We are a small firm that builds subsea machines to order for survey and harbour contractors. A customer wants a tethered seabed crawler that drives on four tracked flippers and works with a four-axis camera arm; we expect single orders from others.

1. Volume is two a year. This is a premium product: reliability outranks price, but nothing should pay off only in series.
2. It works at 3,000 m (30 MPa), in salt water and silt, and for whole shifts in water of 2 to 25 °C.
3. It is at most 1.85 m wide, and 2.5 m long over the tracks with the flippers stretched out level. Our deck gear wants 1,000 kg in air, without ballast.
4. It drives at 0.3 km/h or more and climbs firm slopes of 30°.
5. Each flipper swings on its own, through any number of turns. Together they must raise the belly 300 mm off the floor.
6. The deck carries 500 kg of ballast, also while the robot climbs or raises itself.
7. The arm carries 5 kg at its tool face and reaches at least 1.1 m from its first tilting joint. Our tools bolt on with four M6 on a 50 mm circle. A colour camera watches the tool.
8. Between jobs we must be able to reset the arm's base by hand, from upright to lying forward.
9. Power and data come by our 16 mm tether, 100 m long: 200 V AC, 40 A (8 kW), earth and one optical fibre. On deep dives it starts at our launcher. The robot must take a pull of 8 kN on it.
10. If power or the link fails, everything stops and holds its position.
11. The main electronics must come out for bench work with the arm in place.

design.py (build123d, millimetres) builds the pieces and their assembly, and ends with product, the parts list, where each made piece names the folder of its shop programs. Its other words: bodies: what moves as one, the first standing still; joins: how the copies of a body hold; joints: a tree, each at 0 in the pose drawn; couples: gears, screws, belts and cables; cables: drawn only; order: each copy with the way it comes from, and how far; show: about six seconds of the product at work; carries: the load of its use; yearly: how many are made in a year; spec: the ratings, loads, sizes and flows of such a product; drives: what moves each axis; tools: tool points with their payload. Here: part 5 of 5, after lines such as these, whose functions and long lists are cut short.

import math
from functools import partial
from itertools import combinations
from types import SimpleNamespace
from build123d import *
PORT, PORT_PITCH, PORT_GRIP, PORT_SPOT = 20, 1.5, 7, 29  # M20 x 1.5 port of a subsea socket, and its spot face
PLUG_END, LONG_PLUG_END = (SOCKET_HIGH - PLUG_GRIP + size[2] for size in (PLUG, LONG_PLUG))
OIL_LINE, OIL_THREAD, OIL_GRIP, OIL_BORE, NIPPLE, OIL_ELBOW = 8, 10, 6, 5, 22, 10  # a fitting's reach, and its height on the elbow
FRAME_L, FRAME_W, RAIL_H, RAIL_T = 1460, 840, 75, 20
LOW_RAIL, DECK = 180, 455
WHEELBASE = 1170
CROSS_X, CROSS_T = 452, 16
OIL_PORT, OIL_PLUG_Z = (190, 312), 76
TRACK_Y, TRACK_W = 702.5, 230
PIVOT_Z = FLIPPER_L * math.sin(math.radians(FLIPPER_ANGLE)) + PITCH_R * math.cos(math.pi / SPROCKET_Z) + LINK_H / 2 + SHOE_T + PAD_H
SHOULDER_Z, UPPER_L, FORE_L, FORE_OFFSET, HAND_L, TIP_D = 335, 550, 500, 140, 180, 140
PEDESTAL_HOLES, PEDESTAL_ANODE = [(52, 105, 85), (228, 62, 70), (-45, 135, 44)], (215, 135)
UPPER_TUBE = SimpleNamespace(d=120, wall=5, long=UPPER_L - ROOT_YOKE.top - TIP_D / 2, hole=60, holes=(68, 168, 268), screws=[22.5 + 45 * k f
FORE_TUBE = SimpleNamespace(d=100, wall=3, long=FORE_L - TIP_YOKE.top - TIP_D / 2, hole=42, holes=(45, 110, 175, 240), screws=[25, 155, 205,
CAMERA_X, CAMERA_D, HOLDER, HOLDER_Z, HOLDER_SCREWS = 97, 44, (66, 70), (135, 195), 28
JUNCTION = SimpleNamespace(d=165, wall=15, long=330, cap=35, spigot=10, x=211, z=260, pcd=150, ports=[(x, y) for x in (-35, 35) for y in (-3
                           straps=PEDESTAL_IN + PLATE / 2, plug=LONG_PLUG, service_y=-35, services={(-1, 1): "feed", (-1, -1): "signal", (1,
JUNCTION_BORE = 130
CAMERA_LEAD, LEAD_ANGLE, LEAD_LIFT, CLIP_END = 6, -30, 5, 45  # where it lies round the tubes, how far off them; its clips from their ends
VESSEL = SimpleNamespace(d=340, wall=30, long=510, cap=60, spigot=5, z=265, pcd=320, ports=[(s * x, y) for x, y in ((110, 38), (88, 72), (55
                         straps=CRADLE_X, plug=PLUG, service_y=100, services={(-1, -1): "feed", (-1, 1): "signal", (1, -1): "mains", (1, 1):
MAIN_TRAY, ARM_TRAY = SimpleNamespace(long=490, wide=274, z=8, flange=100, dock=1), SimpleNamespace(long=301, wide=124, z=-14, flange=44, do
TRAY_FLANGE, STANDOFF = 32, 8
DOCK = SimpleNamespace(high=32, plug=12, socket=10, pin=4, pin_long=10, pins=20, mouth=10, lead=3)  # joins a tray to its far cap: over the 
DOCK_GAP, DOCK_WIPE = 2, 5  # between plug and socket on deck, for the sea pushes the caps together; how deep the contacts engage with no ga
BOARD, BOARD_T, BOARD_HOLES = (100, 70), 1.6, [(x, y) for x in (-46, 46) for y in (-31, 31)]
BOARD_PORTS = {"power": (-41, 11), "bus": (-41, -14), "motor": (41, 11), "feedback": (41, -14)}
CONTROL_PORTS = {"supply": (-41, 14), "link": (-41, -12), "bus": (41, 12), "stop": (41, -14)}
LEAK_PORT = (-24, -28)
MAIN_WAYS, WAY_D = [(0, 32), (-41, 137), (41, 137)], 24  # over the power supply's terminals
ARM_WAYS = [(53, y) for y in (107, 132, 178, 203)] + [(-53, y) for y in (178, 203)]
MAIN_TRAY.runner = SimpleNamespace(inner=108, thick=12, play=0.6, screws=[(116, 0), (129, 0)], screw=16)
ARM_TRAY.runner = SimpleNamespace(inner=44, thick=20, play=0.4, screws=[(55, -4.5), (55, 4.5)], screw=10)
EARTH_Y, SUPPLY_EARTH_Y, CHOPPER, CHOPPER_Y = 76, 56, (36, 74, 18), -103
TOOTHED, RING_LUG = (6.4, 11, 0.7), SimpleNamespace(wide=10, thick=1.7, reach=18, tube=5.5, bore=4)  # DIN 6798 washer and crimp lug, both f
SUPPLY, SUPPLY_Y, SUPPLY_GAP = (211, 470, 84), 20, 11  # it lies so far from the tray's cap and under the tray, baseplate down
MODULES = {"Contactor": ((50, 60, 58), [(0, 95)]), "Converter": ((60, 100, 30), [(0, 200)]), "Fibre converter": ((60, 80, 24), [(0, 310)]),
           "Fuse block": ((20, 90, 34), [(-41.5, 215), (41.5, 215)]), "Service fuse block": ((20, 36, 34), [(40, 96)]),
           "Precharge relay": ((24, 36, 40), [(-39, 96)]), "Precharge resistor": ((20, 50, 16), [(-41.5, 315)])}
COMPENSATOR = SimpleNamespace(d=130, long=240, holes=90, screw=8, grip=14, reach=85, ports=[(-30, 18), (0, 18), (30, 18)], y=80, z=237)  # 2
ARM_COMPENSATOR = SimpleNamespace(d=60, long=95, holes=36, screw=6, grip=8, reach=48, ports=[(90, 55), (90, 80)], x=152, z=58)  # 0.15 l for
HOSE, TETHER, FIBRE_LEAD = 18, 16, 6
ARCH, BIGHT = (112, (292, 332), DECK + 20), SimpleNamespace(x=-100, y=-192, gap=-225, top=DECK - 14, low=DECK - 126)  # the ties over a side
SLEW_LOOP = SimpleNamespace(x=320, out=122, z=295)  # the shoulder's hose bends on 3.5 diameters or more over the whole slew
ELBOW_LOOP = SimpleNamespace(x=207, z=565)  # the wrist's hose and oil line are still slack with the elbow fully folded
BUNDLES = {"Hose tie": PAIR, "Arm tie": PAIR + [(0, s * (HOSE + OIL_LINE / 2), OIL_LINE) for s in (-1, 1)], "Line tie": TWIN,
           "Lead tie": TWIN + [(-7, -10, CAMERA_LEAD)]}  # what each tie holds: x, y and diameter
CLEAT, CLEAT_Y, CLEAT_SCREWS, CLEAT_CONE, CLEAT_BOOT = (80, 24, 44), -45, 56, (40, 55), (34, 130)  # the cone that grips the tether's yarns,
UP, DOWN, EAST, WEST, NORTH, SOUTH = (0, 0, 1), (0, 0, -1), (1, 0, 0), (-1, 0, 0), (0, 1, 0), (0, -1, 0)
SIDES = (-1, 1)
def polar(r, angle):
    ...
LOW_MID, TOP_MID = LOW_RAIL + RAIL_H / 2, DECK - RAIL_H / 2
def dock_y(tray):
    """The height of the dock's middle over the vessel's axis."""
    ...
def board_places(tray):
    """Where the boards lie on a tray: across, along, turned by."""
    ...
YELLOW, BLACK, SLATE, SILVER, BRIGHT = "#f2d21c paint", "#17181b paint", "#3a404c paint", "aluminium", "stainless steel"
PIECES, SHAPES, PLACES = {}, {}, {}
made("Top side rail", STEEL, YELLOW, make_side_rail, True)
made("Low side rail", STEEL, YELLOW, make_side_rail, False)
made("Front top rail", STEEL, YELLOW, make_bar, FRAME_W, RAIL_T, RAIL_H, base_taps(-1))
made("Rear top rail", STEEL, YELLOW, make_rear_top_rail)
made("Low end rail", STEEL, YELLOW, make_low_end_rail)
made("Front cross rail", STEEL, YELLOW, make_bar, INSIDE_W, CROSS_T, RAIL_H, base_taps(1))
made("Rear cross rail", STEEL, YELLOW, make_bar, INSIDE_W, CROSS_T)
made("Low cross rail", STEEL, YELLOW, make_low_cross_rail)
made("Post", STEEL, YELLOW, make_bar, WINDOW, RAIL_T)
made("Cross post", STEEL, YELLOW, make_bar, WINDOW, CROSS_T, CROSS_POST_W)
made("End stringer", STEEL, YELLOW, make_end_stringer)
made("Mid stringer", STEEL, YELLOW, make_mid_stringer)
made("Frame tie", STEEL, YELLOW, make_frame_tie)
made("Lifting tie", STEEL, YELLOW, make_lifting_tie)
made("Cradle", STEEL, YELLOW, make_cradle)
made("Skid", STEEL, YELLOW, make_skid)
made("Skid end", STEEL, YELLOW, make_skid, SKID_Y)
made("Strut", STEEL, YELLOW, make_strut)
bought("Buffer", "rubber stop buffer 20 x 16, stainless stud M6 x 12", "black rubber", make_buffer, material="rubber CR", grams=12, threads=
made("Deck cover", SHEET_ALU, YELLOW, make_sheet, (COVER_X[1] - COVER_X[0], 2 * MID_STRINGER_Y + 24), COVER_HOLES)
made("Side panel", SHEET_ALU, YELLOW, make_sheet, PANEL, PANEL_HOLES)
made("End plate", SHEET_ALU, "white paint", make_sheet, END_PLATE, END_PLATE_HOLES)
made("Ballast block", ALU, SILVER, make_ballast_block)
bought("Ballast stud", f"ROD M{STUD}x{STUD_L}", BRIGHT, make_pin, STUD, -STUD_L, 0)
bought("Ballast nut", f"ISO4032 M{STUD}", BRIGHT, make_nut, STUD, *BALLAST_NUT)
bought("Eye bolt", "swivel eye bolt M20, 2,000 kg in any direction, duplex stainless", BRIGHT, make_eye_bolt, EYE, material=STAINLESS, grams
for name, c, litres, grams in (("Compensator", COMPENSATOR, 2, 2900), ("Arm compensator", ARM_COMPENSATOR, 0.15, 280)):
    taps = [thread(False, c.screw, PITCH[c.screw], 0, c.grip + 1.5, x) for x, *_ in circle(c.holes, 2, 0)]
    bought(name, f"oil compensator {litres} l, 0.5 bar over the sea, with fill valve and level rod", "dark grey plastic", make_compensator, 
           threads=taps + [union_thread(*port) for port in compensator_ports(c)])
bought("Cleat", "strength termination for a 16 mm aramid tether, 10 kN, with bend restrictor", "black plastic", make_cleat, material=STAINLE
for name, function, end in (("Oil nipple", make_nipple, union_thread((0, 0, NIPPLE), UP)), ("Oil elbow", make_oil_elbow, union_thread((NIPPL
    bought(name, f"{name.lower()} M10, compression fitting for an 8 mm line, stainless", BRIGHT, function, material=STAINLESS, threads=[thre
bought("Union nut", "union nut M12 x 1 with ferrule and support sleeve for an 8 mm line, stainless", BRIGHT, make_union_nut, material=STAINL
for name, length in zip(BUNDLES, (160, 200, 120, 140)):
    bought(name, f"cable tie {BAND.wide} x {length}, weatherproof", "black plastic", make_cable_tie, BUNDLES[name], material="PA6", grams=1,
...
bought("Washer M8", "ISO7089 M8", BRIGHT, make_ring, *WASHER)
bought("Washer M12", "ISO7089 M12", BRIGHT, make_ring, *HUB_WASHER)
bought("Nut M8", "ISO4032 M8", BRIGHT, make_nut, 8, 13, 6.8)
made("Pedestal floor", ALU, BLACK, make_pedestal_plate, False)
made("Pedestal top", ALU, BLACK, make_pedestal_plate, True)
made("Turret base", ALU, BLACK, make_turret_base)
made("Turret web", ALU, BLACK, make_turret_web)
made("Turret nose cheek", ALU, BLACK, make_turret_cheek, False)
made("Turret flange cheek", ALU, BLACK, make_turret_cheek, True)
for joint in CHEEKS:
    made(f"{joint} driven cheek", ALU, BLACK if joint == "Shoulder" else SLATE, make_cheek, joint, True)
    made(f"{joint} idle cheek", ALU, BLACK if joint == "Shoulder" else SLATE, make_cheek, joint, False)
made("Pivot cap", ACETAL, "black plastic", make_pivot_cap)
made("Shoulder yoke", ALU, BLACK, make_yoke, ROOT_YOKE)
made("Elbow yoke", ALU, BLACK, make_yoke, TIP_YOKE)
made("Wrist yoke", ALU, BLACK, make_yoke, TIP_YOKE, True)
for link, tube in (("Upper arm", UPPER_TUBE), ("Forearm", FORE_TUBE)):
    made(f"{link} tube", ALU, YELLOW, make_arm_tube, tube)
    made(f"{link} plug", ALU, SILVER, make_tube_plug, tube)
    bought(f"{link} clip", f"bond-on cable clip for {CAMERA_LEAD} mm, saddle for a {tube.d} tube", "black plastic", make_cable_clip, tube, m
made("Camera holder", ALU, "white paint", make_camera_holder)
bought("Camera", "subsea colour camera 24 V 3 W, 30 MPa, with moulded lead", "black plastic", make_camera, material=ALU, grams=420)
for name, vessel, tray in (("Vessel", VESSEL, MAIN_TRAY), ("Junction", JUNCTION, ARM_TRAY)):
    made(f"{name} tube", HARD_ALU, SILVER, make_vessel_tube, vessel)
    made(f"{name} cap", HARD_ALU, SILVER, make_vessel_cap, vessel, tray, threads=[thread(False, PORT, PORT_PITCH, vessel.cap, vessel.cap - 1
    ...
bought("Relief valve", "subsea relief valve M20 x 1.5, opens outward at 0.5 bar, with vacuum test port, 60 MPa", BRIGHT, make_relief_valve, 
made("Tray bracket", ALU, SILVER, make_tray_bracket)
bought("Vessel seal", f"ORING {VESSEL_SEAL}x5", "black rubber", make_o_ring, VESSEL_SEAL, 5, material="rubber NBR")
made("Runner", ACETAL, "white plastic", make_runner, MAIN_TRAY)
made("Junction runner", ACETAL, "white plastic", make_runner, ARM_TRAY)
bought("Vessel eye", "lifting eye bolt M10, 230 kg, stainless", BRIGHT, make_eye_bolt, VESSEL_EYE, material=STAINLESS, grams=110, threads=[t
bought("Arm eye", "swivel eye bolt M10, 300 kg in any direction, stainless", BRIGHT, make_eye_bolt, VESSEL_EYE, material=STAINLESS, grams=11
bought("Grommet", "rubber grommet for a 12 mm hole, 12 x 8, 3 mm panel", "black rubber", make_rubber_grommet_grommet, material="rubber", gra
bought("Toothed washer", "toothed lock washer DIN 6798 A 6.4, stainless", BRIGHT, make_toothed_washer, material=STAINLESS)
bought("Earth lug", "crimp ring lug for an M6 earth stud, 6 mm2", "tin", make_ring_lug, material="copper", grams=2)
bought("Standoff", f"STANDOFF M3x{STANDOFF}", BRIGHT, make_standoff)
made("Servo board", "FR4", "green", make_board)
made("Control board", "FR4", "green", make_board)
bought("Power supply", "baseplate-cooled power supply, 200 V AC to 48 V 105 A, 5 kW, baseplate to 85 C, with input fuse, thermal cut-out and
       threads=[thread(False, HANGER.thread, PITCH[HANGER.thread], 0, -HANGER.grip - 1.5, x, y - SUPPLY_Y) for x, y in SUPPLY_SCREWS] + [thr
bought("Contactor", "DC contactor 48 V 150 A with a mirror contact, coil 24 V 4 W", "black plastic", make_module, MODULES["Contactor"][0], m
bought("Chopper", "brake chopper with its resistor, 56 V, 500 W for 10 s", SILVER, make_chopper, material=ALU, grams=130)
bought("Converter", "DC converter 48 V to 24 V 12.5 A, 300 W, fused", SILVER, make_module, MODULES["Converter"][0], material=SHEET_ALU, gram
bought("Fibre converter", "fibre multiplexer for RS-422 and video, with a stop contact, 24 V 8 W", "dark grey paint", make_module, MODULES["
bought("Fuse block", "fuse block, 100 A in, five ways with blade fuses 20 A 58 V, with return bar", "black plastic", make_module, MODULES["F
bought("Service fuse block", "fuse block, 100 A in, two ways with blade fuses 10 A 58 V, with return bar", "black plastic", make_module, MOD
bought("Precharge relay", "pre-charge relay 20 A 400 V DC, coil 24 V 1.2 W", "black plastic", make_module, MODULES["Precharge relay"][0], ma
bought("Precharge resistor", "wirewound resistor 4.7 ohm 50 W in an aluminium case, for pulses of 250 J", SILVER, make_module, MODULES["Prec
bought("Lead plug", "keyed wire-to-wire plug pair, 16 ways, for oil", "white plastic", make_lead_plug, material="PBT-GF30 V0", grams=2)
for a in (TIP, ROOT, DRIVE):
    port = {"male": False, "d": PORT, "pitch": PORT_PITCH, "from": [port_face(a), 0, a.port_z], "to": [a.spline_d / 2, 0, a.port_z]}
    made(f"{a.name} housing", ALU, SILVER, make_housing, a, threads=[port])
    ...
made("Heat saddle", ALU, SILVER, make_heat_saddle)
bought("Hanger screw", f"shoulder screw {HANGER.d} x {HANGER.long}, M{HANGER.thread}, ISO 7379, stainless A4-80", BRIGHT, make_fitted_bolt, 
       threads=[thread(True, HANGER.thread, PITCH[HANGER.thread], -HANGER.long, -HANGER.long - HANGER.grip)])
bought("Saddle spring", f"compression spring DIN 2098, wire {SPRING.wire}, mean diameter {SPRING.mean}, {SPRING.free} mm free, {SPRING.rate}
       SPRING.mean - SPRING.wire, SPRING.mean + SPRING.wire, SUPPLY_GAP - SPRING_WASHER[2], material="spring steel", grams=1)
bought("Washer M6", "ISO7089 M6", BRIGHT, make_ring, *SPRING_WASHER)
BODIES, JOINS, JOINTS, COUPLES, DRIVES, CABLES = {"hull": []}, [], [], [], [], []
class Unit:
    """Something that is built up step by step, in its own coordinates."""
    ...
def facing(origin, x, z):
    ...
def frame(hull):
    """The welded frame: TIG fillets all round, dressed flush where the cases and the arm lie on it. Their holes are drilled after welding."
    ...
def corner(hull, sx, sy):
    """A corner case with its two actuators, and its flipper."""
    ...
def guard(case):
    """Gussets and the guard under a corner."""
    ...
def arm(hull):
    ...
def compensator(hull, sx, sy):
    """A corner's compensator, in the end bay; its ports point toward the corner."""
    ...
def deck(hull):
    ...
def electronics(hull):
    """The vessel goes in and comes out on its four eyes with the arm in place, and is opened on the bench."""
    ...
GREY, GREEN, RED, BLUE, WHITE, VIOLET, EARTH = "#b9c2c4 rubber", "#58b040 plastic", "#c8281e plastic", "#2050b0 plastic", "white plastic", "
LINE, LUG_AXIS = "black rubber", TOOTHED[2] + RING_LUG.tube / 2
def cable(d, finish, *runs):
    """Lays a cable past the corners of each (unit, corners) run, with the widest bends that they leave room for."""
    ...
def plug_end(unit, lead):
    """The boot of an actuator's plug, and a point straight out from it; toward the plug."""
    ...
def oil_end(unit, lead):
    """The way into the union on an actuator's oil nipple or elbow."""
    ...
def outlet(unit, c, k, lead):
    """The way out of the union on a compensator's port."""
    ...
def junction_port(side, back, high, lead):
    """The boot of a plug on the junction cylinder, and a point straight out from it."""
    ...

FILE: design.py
def bind(unit, piece, at, along, lead, across=NORTH):
    """Draws a tie round a bundle, and gives the run of each of its members through it."""
    band = unit.at(facing(at, Vector(across).cross(Vector(along)), along))
    band.put(piece, in_place="tied")
    return [(band, [(x, y, z) for z in (-lead, -HOSE / 3, HOSE / 3, lead)]) for x, y, _ in BUNDLES[piece]]


def arm_ties():
    """Elbow's and wrist's oil lines are tied to their hoses before and behind each joint, so that no pull reaches the unions."""
    base, upper = ARM.base, ARM.upper
    return SimpleNamespace(deck=bind(base, "Hose tie", (82, -345, 42), (-1, 1, 0), 66, DOWN), shoulder=bind(base, "Arm tie", (100, -80, 325), (0, 1, 7), 52),
                           tube=bind(upper, "Arm tie", (0, 0, UPPER_TUBE.holes[0]), UP, 30), hole=bind(upper, "Line tie", (104, 3, 297), (4, 0, 3), 22),
                           elbow=bind(upper, "Lead tie", (175, 0, 370), (7, 0, 8), 48), wrist=bind(ARM.fore, "Line tie", (0, 0, FORE_TUBE.holes[0]), UP, 20))


def oil_lines(ties):
    """Each case and each actuator has a line of its own to a compensator, which keeps its oil just above the sea's pressure.
    Oil pumped in at the compensator's fill valve drives the air through the line and out of the bleed plugs at its far end."""
    for (sx, sy), case in CORNERS.items():
        x, y, z = WHEELBASE / 2 - OIL_PORT[0], FRAME_W / 2 - NIPPLE, OIL_PORT[1]
        to_case = [(CROSS_X + 18, 236, 358), (CROSS_X - 32, 285, 358), (x, y - 60, z), (x, y, z)]
        cable(OIL_LINE, LINE, outlet(case.oil, COMPENSATOR, 1 - case.hand, 45), oil_end(case.lower, 64))
        cable(OIL_LINE, LINE, outlet(case.oil, COMPENSATOR, 1, 45), oil_end(case.upper, 54))
        cable(OIL_LINE, LINE, outlet(case.oil, COMPENSATOR, 1 + case.hand, 30), (HULL, [(sx * x, sy * y, z) for x, y, z in to_case]))

    base, upper, fore, (left, right), c = ARM.base, ARM.upper, ARM.fore, ARM.oil, ARM_COMPENSATOR
    cable(OIL_LINE, WHITE, outlet(right, c, 1, 35), oil_end(ARM.slew, 53))
    # The others leave by the pedestal's near side, and rise with the hoses
    cable(OIL_LINE, WHITE, outlet(right, c, 0, 58), (base, [(130, -20, 164), (82, -92, 150), (78, -135, 98), (100, -232, 110), (116, -232, 300), (175, -110, 385)]), oil_end(ARM.shoulder, 60))
    cable(OIL_LINE, WHITE, outlet(left, c, 1, 42), (base, [(75, -100, 110), (48, -130, 92), (58, -245, 90), (76, -210, 170), (90, -160, 185)]), ties.shoulder[3],
          (upper, [(100, 14, -68), (0, 22, -44)]), ties.tube[3], (upper, [(-32, 15, 150), (-15, -20, 230)]), oil_end(upper.actuator, 40))
    cable(OIL_LINE, WHITE, outlet(left, c, 0, 58), (base, [(86, -104, 108), (62, -128, 78), (62, -262, 68), (92, -250, 215)]), ties.shoulder[2],
          (upper, [(100, -42, -68), (0, -22, -44)]), ties.tube[2], (upper, [(0, -24, 222)]), ties.hole[1], ties.elbow[1],
          (upper, [(ELBOW_LOOP.x, -13, ELBOW_LOOP.z)]), (fore, [(0, -13, -105)]), ties.wrist[1], oil_end(fore.actuator, 40))


def hoses(ties):
    """Oil-filled cable hoses, shut at both plugs; the spare length arches over the side bays."""
    boot = VESSEL.long / 2 + VESSEL.cap + PLUG_END
    turn = boot + 3 * HOSE + 4
    (low_y, low), (mid_y, mid), (top_y, top) = [(x, VESSEL.z + y) for x, y in VESSEL.ports[1::2]]
    arch_x, (inner, outer), arch_z = ARCH
    arches = {sy * bay: [bind(HULL, "Hose tie", (s * arch_x, sy * bay, arch_z), (1, 0, -2 * s), 80, (0, sy, 0)) for s in SIDES] for sy in SIDES for bay in (inner, outer)}
    for (sx, sy), case in CORNERS.items():
        runs = {case.upper: (inner, [(-boot, low_y, low), (-turn, low_y, low), (-turn, 230, 275), (-200, inner + 11 * sx, 260)], (190, inner + 11 * sx, 290)),
                case.lower: (outer, [(-boot, mid_y, mid), (-turn, mid_y, mid), (-turn, 220, 335), (-285, 230, 335), (-190, outer + 11 * sx, 335)], (215, outer + 11 * sx, 245))}
        for unit, (bay, rise, fall) in runs.items():
            arch = [(band, points[::sx]) for band, points in (pair[sx > 0] for pair in arches[sy * bay][::sx])]
            rise, fall = ((HULL, [(sx * x, sy * y, z) for x, y, z in points]) for points in (rise, [fall]))
            cable(HOSE, GREY, rise, *arch, fall, plug_end(unit, 120 if unit is case.lower else 70))

    base, upper, fore, port = ARM.base, ARM.upper, ARM.fore, junction_port
    end = port(1, 1, 1, 0)[0][1]
    # 48 V, and the bus with the video pair. They are over 1.2 m long and need 1 m with the pedestal tilted by 90 degrees; the spare lies in a loose bight under the deck cover
    for s, x in zip(SIDES, (-372, -335)):
        gap, y = BIGHT.gap + 10 * s, BIGHT.y + 10 * s
        bight = [(x - 55, gap, BIGHT.top), (-300, gap, BIGHT.top), (-200, y, BIGHT.top), (BIGHT.x, y, BIGHT.top), (BIGHT.x, y, BIGHT.low), (-200, y, BIGHT.low), (-300, y, top + 4), (-turn, y, top + 16 + 16 * s)]
        cable(HOSE, GREY, (base, port(-1, s, -1, 60)), (HULL, [(x, -end - 55, DECK + 112), (x - 35, gap, DECK + 96), *bight, (-turn, s * top_y, top), (-boot, s * top_y, top)]))
    for k, s in enumerate(SIDES):  # wrist and elbow, by the slots in the yokes
        loop = port(-1, s, 1, 75 + 15 * s), [(25 - 14 * s, -215 + 8 * s, 100 - 14 * s), (50 - 12 * s, -182 + 8 * s, 205)]
        beyond = [plug_end(upper.actuator, 60)] if s > 0 else [(upper, [(0, -9, 222)]), ties.hole[0], ties.elbow[0], (upper, [(ELBOW_LOOP.x, 0, ELBOW_LOOP.z)]), (fore, [(0, 0, -105)]), ties.wrist[0], plug_end(fore.actuator, 60)]
        cable(HOSE, GREY, (base, loop[0]), ties.deck[k], (base, loop[1]), ties.shoulder[k], (upper, [(100, 10 * s - 15, -68), (0, 9 * s, -44)]), ties.tube[k], *beyond)
    way_x, way_z, _ = PEDESTAL_HOLES[1]
    cable(HOSE, GREY, (base, port(1, 1, 1, 75) + [(way_x, end + 60, way_z), (way_x, 100, way_z)]), plug_end(ARM.slew, way_x - 135))
    cable(HOSE, GREY, (base, port(1, -1, 1, SLEW_LOOP.out) + [(SLEW_LOOP.x, end + SLEW_LOOP.out, SLEW_LOOP.z), (SLEW_LOOP.x, 140, 345)]), plug_end(ARM.shoulder, 100))

    def clipped(tube):
        return [(*polar(tube.d / 2 + LEAD_LIFT, LEAD_ANGLE), z) for z in (CLIP_END - 30, CLIP_END - 8, tube.long - CLIP_END + 8, tube.long - CLIP_END + 30)]

    cable(CAMERA_LEAD, GREEN, (base, port(1, 1, -1, 30) + [(way_x + 15, end, way_z + 20), (way_x + 15, 100, way_z + 20), (200, 0, 125), (120, -40, 125), (65, -110, 120), (65, -165, 120), (105, -160, 190), (112, -150, 260), (118, -115, 350)]),
          (upper, [(95, -62, -20), *clipped(UPPER_TUBE)]), ties.elbow[2], (upper, [(ELBOW_LOOP.x - 7, -26, ELBOW_LOOP.z - 20)]), (fore, [(70, -30, -40), *clipped(FORE_TUBE), (110, -20, 340)]),
          (ARM.hand, [(150, -10, -40), (CAMERA_X, 0, 10), (CAMERA_X, 0, HOLDER_Z[0] - 70)]))
    cap, rail = VESSEL.long / 2 + VESSEL.cap + LUG_AXIS, CROSS_X - CROSS_T / 2 - LUG_AXIS
    cable(4, EARTH, (HULL, [(x, y, LOW_MID) for x, y in ((cap, RING_LUG.reach), (cap, 45), (rail, 45), (rail, RING_LUG.reach))]))
    held, floor, cone = DECK - RAIL_H - CLEAT[2] / 2, TETHER / 2 - PIVOT_Z, (FRAME_L - RAIL_T) / 2 - CLEAT_CONE[1]
    cable(TETHER, "#f2d21c rubber", (HULL, [(boot, -top_y, top), (boot + 60, -top_y, top), (cone - 60, CLEAT_Y, held), (860, CLEAT_Y, held), (980, CLEAT_Y, held), (1250, -150, floor), (1800, -350, floor), (2300, -250, floor)]))
    cable(FIBRE_LEAD, "#f2d21c rubber", (HULL, [(boot, top_y, top), (CROSS_X + 40, top_y, top), (cone - 60, CLEAT_Y + 13, held), (cone, CLEAT_Y + 13, held)]))


class Loom:
    """The leads in a vessel, in its tray's coordinates. Those from the far cap end in the dock's socket, and go on from its plug."""

    def __init__(self, shelf, v, tray):
        self.shelf, self.v, self.tray, self.boards = shelf, v, tray, board_places(tray)
        self.far, self.dock = v.long - 2 * v.spigot, dock_y(tray) - tray.z

    def pad(self, k, name, ports=BOARD_PORTS):
        x, y, turn = self.boards[k]
        return (Pos(x, y, STANDOFF + BOARD_T) * Rot(0, 0, turn) * Pos(*ports[name])).position

    def lay(self, d, finish, corners):
        cable(d, finish, (self.shelf, corners))

    def link(self, d, finish, first, second, high):
        self.lay(d, finish, drop(first, high)[::-1] + drop(second, high))

    def near(self, x, y, lead):
        """The back of a socket in the tray's cap, and a point straight in from it."""
        return [(x, along, y - self.tray.z) for along in (PORT_GRIP - self.v.cap - self.v.spigot, lead)]

    def to_dock(self, d, finish, x, y, contact):
        """From a socket in the far cap, along the cap's face."""
        run, back = self.far - DOCK.socket + 4, self.far + self.v.cap + self.v.spigot - PORT_GRIP
        self.lay(d, finish, [(x, along, y - self.tray.z) for along in (back, run + 3 * d, run)] + [(contact[0], run, self.dock + contact[1])])


def drop(point, high):
    return [(point.X, point.Y, high), tuple(point)]


AXIS_LEADS = (("motor", 5, RED, 3), ("feedback", 4, WHITE, -3))  # their size, and their place in a port

def vessel_loom():
    loom, half, crown = Loom(MAIN.shelf, VESSEL, MAIN_TRAY), MAIN_TRAY.flange / 2, DOCK.high / 2
    low, mid, (top_x, top) = VESSEL.ports[1::2]
    (contactor,), (converter,), (fibre,), fuses, (branches,), (relay,), (resistor,) = ([Vector(*at, STANDOFF + size[2]) for at in places] for size, places in MODULES.values())
    mains, left, right = (Vector(x, y, -SUPPLY_GAP) for x, y in MAIN_WAYS)
    control, leak = {name: loom.pad(-1, name, CONTROL_PORTS) for name in CONTROL_PORTS}, loom.pad(-1, "leak", {"leak": LEAK_PORT})

    def plug(x):
        return Vector(x, loom.far - DOCK.socket - DOCK_GAP - DOCK.plug / 2, loom.dock + crown)

    for row, s, block in zip((0, 4), SIDES, fuses):
        for name, d, finish, beside in AXIS_LEADS:
            for k, (x, y) in ((0, low), (1, mid)):
                loom.lay(d, finish, loom.near(s * x, y + beside, 6) + drop(loom.pad(row + k, name), max(y - MAIN_TRAY.z + beside, 45)))
            loom.to_dock(d, finish, s * low[0], low[1] + beside, (s * half, 6 + beside))
            loom.to_dock(d, finish, s * mid[0], mid[1] + beside, (s * (36 - 2 * beside), crown))
            loom.link(d, finish, plug(s * 27 - beside), loom.pad(row + 2, name), 72 + beside)
            loom.link(d, finish, plug(s * 42 - beside), loom.pad(row + 3, name), 58 + beside)
        loom.link(8, RED, contactor + (s * 8, 20), block + (0, -38), 100)
        for k in range(4):
            loom.link(6, RED, block + (0, 14 * k - 22), loom.pad(row + k, "power"), 82 - 10 * (k in (1, 2)))
        for k in range(3):
            loom.link(4, BLUE, loom.pad(row + k, "bus") + (2.5, 0), loom.pad(row + k + 1, "bus") - (2.5, 0), 36)
    loom.lay(7, "black plastic", loom.near(-top_x, top + 2, 30) + drop(mains, top - MAIN_TRAY.z))
    loom.lay(4, EARTH, loom.near(-top_x, top - 5, 30) + [(x, y, EARTH_Y - MAIN_TRAY.z) for x, y in ((-34, 30), (-34, LUG_AXIS), (-RING_LUG.reach, LUG_AXIS))])
    stud = SUPPLY_EARTH_Y - MAIN_TRAY.z
    loom.lay(4, EARTH, [(x, y, stud) for x, y in ((RING_LUG.reach, LUG_AXIS), (34, LUG_AXIS), (34, mains.Y))] + drop(mains + (6, 0), stud))
    loom.lay(2, YELLOW, loom.near(top_x, top, 30) + [(0, 160, 115)] + drop(fibre + (-15, -25), 110))
    loom.link(8, RED, left, contactor + (-12, -20), 95)
    loom.link(8, "black plastic", right - (4.5, 0), contactor + (12, -20), 95)
    loom.link(8, RED, right + (4.5, 0), branches + (4, -12), 72)
    loom.link(4, RED, branches + (-4, 12), converter + (12, -30), 58)
    # The pre-charge goes round the contactor
    loom.link(4, RED, branches + (-4, 0), relay + (0, -6), 112)
    loom.link(4, RED, relay + (-7, 12), resistor + (0, 18), 116)
    loom.link(4, RED, resistor + (0, -18), contactor + (0, 24), 110)
    loom.link(2, BLUE, control["stop"] + (4, 0), relay + (7, 12), 120)
    loom.link(4, RED, converter + (-10, 30), control["supply"], 65)
    loom.link(4, BLUE, fibre + (10, 25), control["link"], 50)
    loom.link(3, BLUE, control["stop"] - (2, 0), contactor + (0, 10), 80)
    loom.link(4, BLUE, control["bus"], loom.pad(7, "bus") + (2.5, 0), 50)
    loom.link(4, BLUE, loom.pad(4, "bus") - (2.5, 0), loom.pad(0, "bus") - (2.5, 0), 50)
    chopper = CHOPPER_Y - MAIN_TRAY.z + CHOPPER[0] / 2
    loom.lay(4, RED, drop(fuses[1] + (0, 36), 92)[::-1] + [(66, 60, 60), (66, 6, 50), (66, 6, -30), (25, 7, chopper + 25), (25, 7, chopper)])
    loom.lay(2, WHITE, drop(leak, 45)[::-1] + [(-60, 345, 52), (-64, 6, 52), (-64, 6, 20), (-64, 6, -122), (-40, 8, -138), (0, 12, -146)])

    # To the junction cylinder: its 48 V; and the bus, the camera's fused 24 V, the video and its leak probe
    loom.to_dock(6, RED, -top_x, top, (-14, crown))
    loom.link(6, RED, fuses[0] + (0, 36), plug(-14), 92)
    loom.to_dock(6, BLUE, top_x, top, (10, crown))
    loom.link(4, BLUE, loom.pad(3, "bus") + (2.5, 0), plug(-5), 84)
    loom.link(2, VIOLET, control["bus"] - (8, 0), plug(2), 64)
    loom.link(2, VIOLET, fibre + (20, 0), plug(8), 68)
    loom.link(2, WHITE, leak + (2.5, 0), plug(14), 56)


def junction_loom():
    loom, (x, y), half, crown = Loom(ARM.junction.shelf, JUNCTION, ARM_TRAY), JUNCTION.ports[-1], ARM_TRAY.flange / 2, DOCK.high / 2
    back = loom.far - DOCK.socket - DOCK_GAP - DOCK.plug

    def rise(d, finish, contact, way, k, name):
        """From the back of the dock's plug, under the tray and up through a grommet."""
        (across, high), (way_x, along) = contact, ARM_WAYS[way]
        way_x += math.copysign(0.5, way_x)
        under = [(across, back, loom.dock + high), (across, along + 30, loom.dock + high), (way_x, along, -20), (way_x, along, 0)]
        loom.lay(d, finish, under + [(way_x, along, 28 + 2 * d)] + drop(loom.pad(k, name), 28 + 2 * d))

    for name, d, finish, beside in AXIS_LEADS:
        for k, s in ((0, 1), (1, -1)):
            loom.lay(d, finish, loom.near(s * x, y + beside, 6) + drop(loom.pad(k, name), y - ARM_TRAY.z + beside))
            loom.to_dock(d, finish, s * x + beside, y, (s * 11 + beside, crown))
            rise(d, finish, (9 + beside + 7 * k, 12 * k - 8), 2 * k + (name == "motor"), 2 + k, name)
    for s, way, name, d, finish in ((1, 5, "power", 6, RED), (-1, 4, "bus", 4, BLUE)):
        loom.to_dock(d, finish, s * (x + 4), -y, (s * half, 0))
        rise(d, finish, (-13 - 4 * s, 4), way, 3, name)
        for k in range(3):
            loom.lay(d, finish, [loom.pad(k, name) + (0, d / 2), loom.pad(k, name) + (12 * (s < 0), d / 2, 26), loom.pad(k + 1, name) + (12 * (s < 0), -d / 2, 26), loom.pad(k + 1, name) - (0, d / 2)])
    loom.lay(3, VIOLET, loom.near(-x, -y, 40) + [(-8, 140, loom.dock - 10), (-8, back, loom.dock - 10)])
    loom.lay(2, WHITE, [(0, back, loom.dock - 13), (0, back - 15, loom.dock - 13), (0, back - 35, 1.5 - JUNCTION_BORE / 2 - ARM_TRAY.z)])


HULL = Unit("hull", Pos(0, 0, PIVOT_Z), "hull")
frame(HULL)
CORNERS = {(sx, sy): corner(HULL, sx, sy) for sx in SIDES for sy in SIDES}
for (sx, sy), case in CORNERS.items():
    guard(case)
    case.oil = compensator(HULL, sx, sy)
HULL.earth(facing((CROSS_X - CROSS_T / 2, 0, LOW_MID), NORTH, WEST))
deck(HULL)
ARM = arm(HULL)
MAIN = electronics(HULL)
TIES = arm_ties()
hoses(TIES)
oil_lines(TIES)
vessel_loom()
junction_loom()


def copies(piece):
    shape = SHAPES[piece]()
    return [place * shape for place in PLACES[piece]]


if __name__ == "__main__":
    assembly = Compound(children=[
        *copies("Top side rail"),  # Top side rail
        *copies("Low side rail"),  # Low side rail
        *copies("Front top rail"),  # Front top rail
        *copies("Rear top rail"),  # Rear top rail
        *copies("Low end rail"),  # Low end rail
        *copies("Front cross rail"),  # Front cross rail
        *copies("Rear cross rail"),  # Rear cross rail
        *copies("Low cross rail"),  # Low cross rail
        *copies("Post"),  # Post
        *copies("Cross post"),  # Cross post
        *copies("End stringer"),  # End stringer
        *copies("Mid stringer"),  # Mid stringer
        *copies("Frame tie"),  # Frame tie
        *copies("Lifting tie"),  # Lifting tie
        *copies("Cradle"),  # Cradle
        *copies("Skid"),  # Skid
        *copies("Skid end"),  # Skid end
        *copies("Strut"),  # Strut
        *copies("Buffer"),  # Buffer
        *copies("Deck cover"),  # Deck cover
        *copies("Side panel"),  # Side panel
        *copies("End plate"),  # End plate
        *copies("Ballast block"),  # Ballast block
        *copies("Ballast stud"),  # Ballast stud
        *copies("Ballast nut"),  # Ballast nut
        *copies("Eye bolt"),  # Eye bolt
        *copies("Compensator"),  # Compensator
        *copies("Arm compensator"),  # Arm compensator
        *copies("Cleat"),  # Cleat
        *copies("Oil nipple"),  # Oil nipple
        *copies("Oil elbow"),  # Oil elbow
        *copies("Union nut"),  # Union nut
        *copies("Hose tie"),  # Hose tie
        *copies("Arm tie"),  # Arm tie
        *copies("Line tie"),  # Line tie
        *copies("Lead tie"),  # Lead tie
        *copies("Anode"),  # Anode
        *copies("Button anode"),  # Button anode
        *copies("Left tub"),  # Left tub
        *copies("Left lid"),  # Left lid
        *copies("Left pedestal side"),  # Left pedestal side
        *copies("Right tub"),  # Right tub
        *copies("Right lid"),  # Right lid
        *copies("Right pedestal side"),  # Right pedestal side
        *copies("Lid seal"),  # Lid seal
        *copies("Dowel"),  # Dowel
        *copies("Small dowel"),  # Small dowel
        *copies("Hub dowel"),  # Hub dowel
        *copies("Yoke dowel"),  # Yoke dowel
        *copies("Guide pin"),  # Guide pin
        *copies("Long grille"),  # Long grille
        *copies("Short grille"),  # Short grille
        *copies("Bond strap"),  # Bond strap
        *copies("Plug ring"),  # Plug ring
        *copies("Bearing plug"),  # Bearing plug
        *copies("Neck"),  # Neck
        *copies("Adapter"),  # Adapter
        *copies("Pinion shaft"),  # Pinion shaft
        *copies("Idler gear"),  # Idler gear
        *copies("Idler pin"),  # Idler pin
        *copies("Flipper gear"),  # Flipper gear
        *copies("Idler bearing"),  # Idler bearing
        *copies("Thrust washer"),  # Thrust washer
        *copies("Bearing carrier"),  # Bearing carrier
        *copies("Hollow shaft"),  # Hollow shaft
        *copies("Track shaft"),  # Track shaft
        *copies("Main bearing cone"),  # Main bearing cone
        *copies("Main bearing cup"),  # Main bearing cup
        *copies("Lock nut"),  # Lock nut
        *copies("Guard"),  # Guard
        *copies("Guard end"),  # Guard end
        *copies("Gusset"),  # Gusset
        *copies("Shim"),  # Shim
        *copies("Clinch nut"),  # Clinch nut
        *copies("Track chain"),  # Track chain
        *copies("Shoe"),  # Shoe
        *copies("Pad"),  # Pad
        *copies("Shoe bolt"),  # Shoe bolt
        *copies("Side plate"),  # Side plate
        *copies("Flipper tie"),  # Flipper tie
        *copies("Slide"),  # Slide
        *copies("Limiter"),  # Limiter
        *copies("Tension plate"),  # Tension plate
        *copies("Jack block"),  # Jack block
        *copies("Nose axle"),  # Nose axle
        *copies("Circlip"),  # Circlip
        *copies("Shaft circlip"),  # Shaft circlip
        *copies("Nose compensator"),  # Nose compensator
        *copies("Diaphragm"),  # Diaphragm
        *copies("Breather"),  # Breather
        *copies("Nose hub"),  # Nose hub
        *copies("Nose wheel"),  # Nose wheel
        *copies("Sprocket hub"),  # Sprocket hub
        *copies("Sprocket"),  # Sprocket
        *copies("Hub cap"),  # Hub cap
        *copies("Arm base"),  # Arm base
        *copies("Tilt bracket"),  # Tilt bracket
        *copies("Fitted bolt"),  # Fitted bolt
        *copies("Washer M8"),  # Washer M8
        *copies("Washer M12"),  # Washer M12
        *copies("Nut M8"),  # Nut M8
        *copies("Pedestal floor"),  # Pedestal floor
        *copies("Pedestal top"),  # Pedestal top
        *copies("Turret base"),  # Turret base
        *copies("Turret web"),  # Turret web
        *copies("Turret nose cheek"),  # Turret nose cheek
        *copies("Turret flange cheek"),  # Turret flange cheek
        *copies("Shoulder driven cheek"),  # Shoulder driven cheek
        *copies("Shoulder idle cheek"),  # Shoulder idle cheek
        *copies("Elbow driven cheek"),  # Elbow driven cheek
        *copies("Elbow idle cheek"),  # Elbow idle cheek
        *copies("Wrist driven cheek"),  # Wrist driven cheek
        *copies("Wrist idle cheek"),  # Wrist idle cheek
        *copies("Pivot cap"),  # Pivot cap
        *copies("Shoulder yoke"),  # Shoulder yoke
        *copies("Elbow yoke"),  # Elbow yoke
        *copies("Wrist yoke"),  # Wrist yoke
        *copies("Upper arm tube"),  # Upper arm tube
        *copies("Upper arm plug"),  # Upper arm plug
        *copies("Upper arm clip"),  # Upper arm clip
        *copies("Forearm tube"),  # Forearm tube
        *copies("Forearm plug"),  # Forearm plug
        *copies("Forearm clip"),  # Forearm clip
        *copies("Camera holder"),  # Camera holder
        *copies("Camera"),  # Camera
        *copies("Vessel tube"),  # Vessel tube
        *copies("Vessel cap"),  # Vessel cap
        *copies("Vessel tray"),  # Vessel tray
        *copies("Vessel strap"),  # Vessel strap
        *copies("Vessel liner"),  # Vessel liner
        *copies("Vessel dock plug"),  # Vessel dock plug
        *copies("Vessel dock socket"),  # Vessel dock socket
        *copies("Junction tube"),  # Junction tube
        *copies("Junction cap"),  # Junction cap
        *copies("Junction tray"),  # Junction tray
        *copies("Junction strap"),  # Junction strap
        *copies("Junction liner"),  # Junction liner
        *copies("Junction dock plug"),  # Junction dock plug
        *copies("Junction dock socket"),  # Junction dock socket
        *copies("Relief valve"),  # Relief valve
        *copies("Tray bracket"),  # Tray bracket
        *copies("Vessel seal"),  # Vessel seal
        *copies("Runner"),  # Runner
        *copies("Junction runner"),  # Junction runner
        *copies("Vessel eye"),  # Vessel eye
        *copies("Arm eye"),  # Arm eye
        *copies("Grommet"),  # Grommet
        *copies("Toothed washer"),  # Toothed washer
        *copies("Earth lug"),  # Earth lug
        *copies("Standoff"),  # Standoff
        *copies("Servo board"),  # Servo board
        *copies("Control board"),  # Control board
        *copies("Power supply"),  # Power supply
        *copies("Hanger screw"),  # Hanger screw
        *copies("Saddle spring"),  # Saddle spring
        *copies("Washer M6"),  # Washer M6
        *copies("Heat saddle"),  # Heat saddle
        *copies("Contactor"),  # Contactor
        *copies("Chopper"),  # Chopper
        *copies("Converter"),  # Converter
        *copies("Fibre converter"),  # Fibre converter
        *copies("Fuse block"),  # Fuse block
        *copies("Service fuse block"),  # Service fuse block
        *copies("Precharge relay"),  # Precharge relay
        *copies("Precharge resistor"),  # Precharge resistor
        *copies("Lead plug"),  # Lead plug
        *copies("Tip housing"),  # Tip housing
        *copies("Tip output"),  # Tip output
        *copies("Tip bearing clamp"),  # Tip bearing clamp
        *copies("Tip cup ring"),  # Tip cup ring
        *copies("Tip spline carrier"),  # Tip spline carrier
        *copies("Tip stator sleeve"),  # Tip stator sleeve
        *copies("Tip rotor shaft"),  # Tip rotor shaft
        *copies("Tip thrust sleeve"),  # Tip thrust sleeve
        *copies("Tip end shield"),  # Tip end shield
        *copies("Tip rear cap"),  # Tip rear cap
        *copies("Tip circular spline"),  # Tip circular spline
        *copies("Tip flexspline"),  # Tip flexspline
        *copies("Tip wave generator"),  # Tip wave generator
        *copies("Tip stator"),  # Tip stator
        *copies("Tip rotor"),  # Tip rotor
        *copies("Tip brake body"),  # Tip brake body
        *copies("Tip brake disc"),  # Tip brake disc
        *copies("Tip encoder reader"),  # Tip encoder reader
        *copies("Tip encoder magnet"),  # Tip encoder magnet
        *copies("Tip output reader"),  # Tip output reader
        *copies("Tip output scale"),  # Tip output scale
        *copies("Root housing"),  # Root housing
        *copies("Root output"),  # Root output
        *copies("Root bearing clamp"),  # Root bearing clamp
        *copies("Root cup ring"),  # Root cup ring
        *copies("Root spline carrier"),  # Root spline carrier
        *copies("Root stator sleeve"),  # Root stator sleeve
        *copies("Root rotor shaft"),  # Root rotor shaft
        *copies("Root thrust sleeve"),  # Root thrust sleeve
        *copies("Root end shield"),  # Root end shield
        *copies("Root rear cap"),  # Root rear cap
        *copies("Root circular spline"),  # Root circular spline
        *copies("Root flexspline"),  # Root flexspline
        *copies("Root wave generator"),  # Root wave generator
        *copies("Root stator"),  # Root stator
        *copies("Root rotor"),  # Root rotor
        *copies("Root brake body"),  # Root brake body
        *copies("Root brake disc"),  # Root brake disc
        *copies("Root encoder reader"),  # Root encoder reader
        *copies("Root encoder magnet"),  # Root encoder magnet
        *copies("Root output reader"),  # Root output reader
        *copies("Root output scale"),  # Root output scale
        *copies("Drive housing"),  # Drive housing
        *copies("Drive output"),  # Drive output
        *copies("Drive bearing clamp"),  # Drive bearing clamp
        *copies("Drive cup ring"),  # Drive cup ring
        *copies("Drive spline carrier"),  # Drive spline carrier
        *copies("Drive stator sleeve"),  # Drive stator sleeve
        *copies("Drive rotor shaft"),  # Drive rotor shaft
        *copies("Drive thrust sleeve"),  # Drive thrust sleeve
        *copies("Drive end shield"),  # Drive end shield
        *copies("Drive rear cap"),  # Drive rear cap
        *copies("Drive circular spline"),  # Drive circular spline
        *copies("Drive flexspline"),  # Drive flexspline
        *copies("Drive wave generator"),  # Drive wave generator
        *copies("Drive stator"),  # Drive stator
        *copies("Drive rotor"),  # Drive rotor
        *copies("Drive brake body"),  # Drive brake body
        *copies("Drive brake disc"),  # Drive brake disc
        *copies("Drive encoder reader"),  # Drive encoder reader
        *copies("Drive encoder magnet"),  # Drive encoder magnet
        *copies("Drive output reader"),  # Drive output reader
        *copies("Drive output scale"),  # Drive output scale
        *copies("Cap screw M6x16"),  # Cap screw M6x16
        *copies("Taper plug M8x1"),  # Taper plug M8x1
        *copies("Set screw M8x16"),  # Set screw M8x16
        *copies("O ring 141x2.5"),  # O ring 141x2.5
        *copies("Cap screw M6x20"),  # Cap screw M6x20
        *copies("Cassette seal 100x130"),  # Cassette seal 100x130
        *copies("Key 22x14x70"),  # Key 22x14x70
        *copies("Button screw M6x35"),  # Button screw M6x35
        *copies("Button screw M10x12"),  # Button screw M10x12
        *copies("Cap screw M10x35"),  # Cap screw M10x35
        *copies("Cap screw M8x45"),  # Cap screw M8x45
        *copies("Drive crossed roller inner ring"),  # Drive crossed roller inner ring
        *copies("Drive crossed roller outer ring"),  # Drive crossed roller outer ring
        *copies("Lip seal 100x120"),  # Lip seal 100x120
        *copies("Cap screw M12x35"),  # Cap screw M12x35
        *copies("Pilot bearing inner ring"),  # Pilot bearing inner ring
        *copies("Pilot bearing outer ring"),  # Pilot bearing outer ring
        *copies("Key 6x6x20"),  # Key 6x6x20
        *copies("Socket"),  # Socket
        *copies("Rotor bearing inner ring"),  # Rotor bearing inner ring
        *copies("Rotor bearing outer ring"),  # Rotor bearing outer ring
        *copies("Cap screw M8x120"),  # Cap screw M8x120
        *copies("Cap screw M4x30"),  # Cap screw M4x30
        *copies("O ring 151x2.5"),  # O ring 151x2.5
        *copies("Set screw M8x6"),  # Set screw M8x6
        *copies("Cap screw M6x25"),  # Cap screw M6x25
        *copies("O ring 131x2.5"),  # O ring 131x2.5
        *copies("Cap screw M8x20"),  # Cap screw M8x20
        *copies("Cap screw M10x30"),  # Cap screw M10x30
        *copies("Pinion bearing inner ring"),  # Pinion bearing inner ring
        *copies("Pinion bearing outer ring"),  # Pinion bearing outer ring
        *copies("O ring 58x2.5"),  # O ring 58x2.5
        *copies("Button screw M5x12"),  # Button screw M5x12
        *copies("Cap screw M10x65"),  # Cap screw M10x65
        *copies("Shaft bearing inner ring"),  # Shaft bearing inner ring
        *copies("Shaft bearing outer ring"),  # Shaft bearing outer ring
        *copies("Cassette seal 45x80"),  # Cassette seal 45x80
        *copies("Cap screw M12x30"),  # Cap screw M12x30
        *copies("Key 14x9x80"),  # Key 14x9x80
        *copies("Nose bearing inner ring"),  # Nose bearing inner ring
        *copies("Nose bearing outer ring"),  # Nose bearing outer ring
        *copies("Cassette seal 35x65"),  # Cassette seal 35x65
        *copies("Cap screw M6x35"),  # Cap screw M6x35
        *copies("Button screw M10x30"),  # Button screw M10x30
        *copies("Button screw M8x20"),  # Button screw M8x20
        *copies("Cap bearing inner ring"),  # Cap bearing inner ring
        *copies("Cap bearing outer ring"),  # Cap bearing outer ring
        *copies("Cassette seal 30x62"),  # Cassette seal 30x62
        *copies("Set screw M5x10"),  # Set screw M5x10
        *copies("Cap screw M8x30"),  # Cap screw M8x30
        *copies("Button screw M6x12"),  # Button screw M6x12
        *copies("Button screw M6x25"),  # Button screw M6x25
        *copies("Plug"),  # Plug
        *copies("Cap screw M6x12"),  # Cap screw M6x12
        *copies("Signal socket"),  # Signal socket
        *copies("Feed socket"),  # Feed socket
        *copies("Cap screw M5x12"),  # Cap screw M5x12
        *copies("Cap screw M8x80"),  # Cap screw M8x80
        *copies("Mains socket"),  # Mains socket
        *copies("Fibre socket"),  # Fibre socket
        *copies("Cap screw M3x8"),  # Cap screw M3x8
        *copies("Cap screw M4x10"),  # Cap screw M4x10
        *copies("Cap screw M4x16"),  # Cap screw M4x16
        *copies("Cap screw M5x20"),  # Cap screw M5x20
        *copies("Cap screw M4x12"),  # Cap screw M4x12
        *copies("Cap screw M6x14"),  # Cap screw M6x14
        *copies("Feed plug"),  # Feed plug
        *copies("Signal plug"),  # Signal plug
        *copies("Mains plug"),  # Mains plug
        *copies("Fibre plug"),  # Fibre plug
        *copies("Cap screw M10x60"),  # Cap screw M10x60
        *copies("Cap screw M8x35"),  # Cap screw M8x35
        *copies("Root crossed roller inner ring"),  # Root crossed roller inner ring
        *copies("Root crossed roller outer ring"),  # Root crossed roller outer ring
        *copies("Lip seal 80x95"),  # Lip seal 80x95
        *copies("Key 5x5x18"),  # Key 5x5x18
        *copies("Cap screw M6x100"),  # Cap screw M6x100
        *copies("Cap screw M4x20"),  # Cap screw M4x20
        *copies("Cap screw M8x25"),  # Cap screw M8x25
        *copies("Cap screw M5x45"),  # Cap screw M5x45
        *copies("Long signal plug"),  # Long signal plug
        *copies("Long plug"),  # Long plug
        *copies("Long feed plug"),  # Long feed plug
        *copies("Cap screw M6x30"),  # Cap screw M6x30
        *copies("Button screw M6x20"),  # Button screw M6x20
        *copies("Tip crossed roller inner ring"),  # Tip crossed roller inner ring
        *copies("Tip crossed roller outer ring"),  # Tip crossed roller outer ring
        *copies("Lip seal 70x85"),  # Lip seal 70x85
        *copies("Key 5x5x14"),  # Key 5x5x14

        *copies("Cap screw M5x90"),  # Cap screw M5x90
        *copies("O ring 106x2.5"),  # O ring 106x2.5
        *copies("Cap screw M6x90"),  # Cap screw M6x90
    ])

FLIPPERS, TRACKS = ([f"{case.name} {part}" for case in CORNERS.values()] for part in ("flipper", "track"))
product = {
    "name": "Four-flipper seabed crawler with a four-axis camera arm",
    "yearly": 2,
    "pieces": PIECES,
    "bodies": BODIES,
    "joins": JOINS,
    "joints": JOINTS,
    "couples": COUPLES,
    "drives": DRIVES,
    "tools": [{"on": "Wrist yoke-1", "at": ARM.hand.point((0, 0, HAND_L)), "payload_kg": 5}],
    # Supply rails
    #     On a deep dive the tether starts at the launcher, whose transformer steps the ship's 3 kV umbilical down; neither is part of the robot.
    #     The earth core ends on a stud in the cap; leads from two more studs earth the power supply and the frame. The fibre leaves the tether at its termination for a socket of its own.
    #   48 V, 105 A: power supply, contactor and two fuse blocks, with a 20 A fuse for each lead: one to each of the vessel's eight servo boards,
    #     one to the chopper on the tray's cap, which burns what braking motors give back, and one by a hose to the junction cylinder,
    #     whose four boards draw 16 A with all four axes at peak torque and full speed. Leads and terminals bear 24 A.
    #     Each board has a fuse of its own and a bridge for 10 A, 22 A at peak, and makes its own 12, 5 and 3.3 V.
    #     The brakes' coils take 0.42, 0.31 and 0.23 A from this rail, each through a 1 A fuse on its board.
    #     Ahead of the contactor, a lead as thick as the contactor's feeds the service fuse block: 10 A for the converter, 10 A for the pre-charge.
    #     Relay and 4.7 ohm charge the boards' 3.8 mF to 44 V in 0.1 s, with 10 A at most; then the contactor closes, on about 90 A.
    #   24 V, 12.5 A: the converter, to the control board, which fuses each branch: 0.5 A for itself, 1 A for the fibre multiplexer,
    #     0.5 A for the stop loop with the coils of contactor and relay, and 0.5 A for the camera.
    # Each of the 12 actuators has a servo board: those of flippers and tracks lie in the vessel, the arm's in the junction cylinder.
    #   Its hose takes the motor's three phases to the board's bridge, the brake's coil to the board's 1.6 A switch,
    #   and Hall sensors, motor encoder and output encoder to the board's feedback socket.
    # In both vessels the far cap's leads end in a blind-mate socket, which the tray's plug meets as it slides in.
    # The control board speaks RS-422 with the multiplexer, and carries the attitude sensor and the input of the two leak probes,
    #   bare leads' ends at the vessels' bottoms. Its CAN bus and run line go in one line from board to board, and with the camera's 24 V
    #   and video by a second hose to the junction cylinder, where the line is terminated; the green lead goes on to the camera.
    # The stop button is on the ship. It, or a lost link, opens the multiplexer's contact in the stop loop. Contactor and relay drop,
    #   and a gate on the control board takes the run line low. On each servo board two more gates then switch off bridge and brake coil,
    #   even while braking motors hold the rail up. The controller reads the loop and the contactor's mirror contact.
    # The power supply's heat goes by its baseplate and the heat saddle into the vessel's wall; its fans stir the air, which cools the boards.
    #   The sea cools vessels and actuators.
    # The 8 mm lines carry oil: three from each corner's compensator, two from each of the arm's.
    "cables": CABLES,
    "order": HULL.steps,
    "carries": [{"on": [f"Ballast block-{k + 1}" for k in range(4)], "newtons": 4900}],
    "spec": {"grams": 1000000, "size": [None, 2 * TRACK_Y + TRACK_W, None], "volts": 200, "watts": 8000},
    "show": [
        {"move": {"shoulder": -35, "elbow": 10, "wrist": 30, "slew": -28, **dict.fromkeys(TRACKS, 50)}, "seconds": 1.3},
        {"move": {"shoulder": 28, "elbow": 35, "wrist": -20, "slew": 28, **dict.fromkeys(TRACKS, 115)}, "seconds": 1.7},
        {"move": {"shoulder": 0, "elbow": -20, "slew": 0, **dict.fromkeys(FLIPPERS[:2], 70), **dict.fromkeys(TRACKS, 160)}, "seconds": 1.2},
        {"move": {"elbow": 0, "wrist": 0, **dict.fromkeys(FLIPPERS[:2], 0), **dict.fromkeys(FLIPPERS[2:], 70), **dict.fromkeys(TRACKS, 205)}, "seconds": 1.2},
        {"move": {**dict.fromkeys(FLIPPERS[2:], 0), **dict.fromkeys(TRACKS, 250)}, "seconds": 1.2},
    ],
}
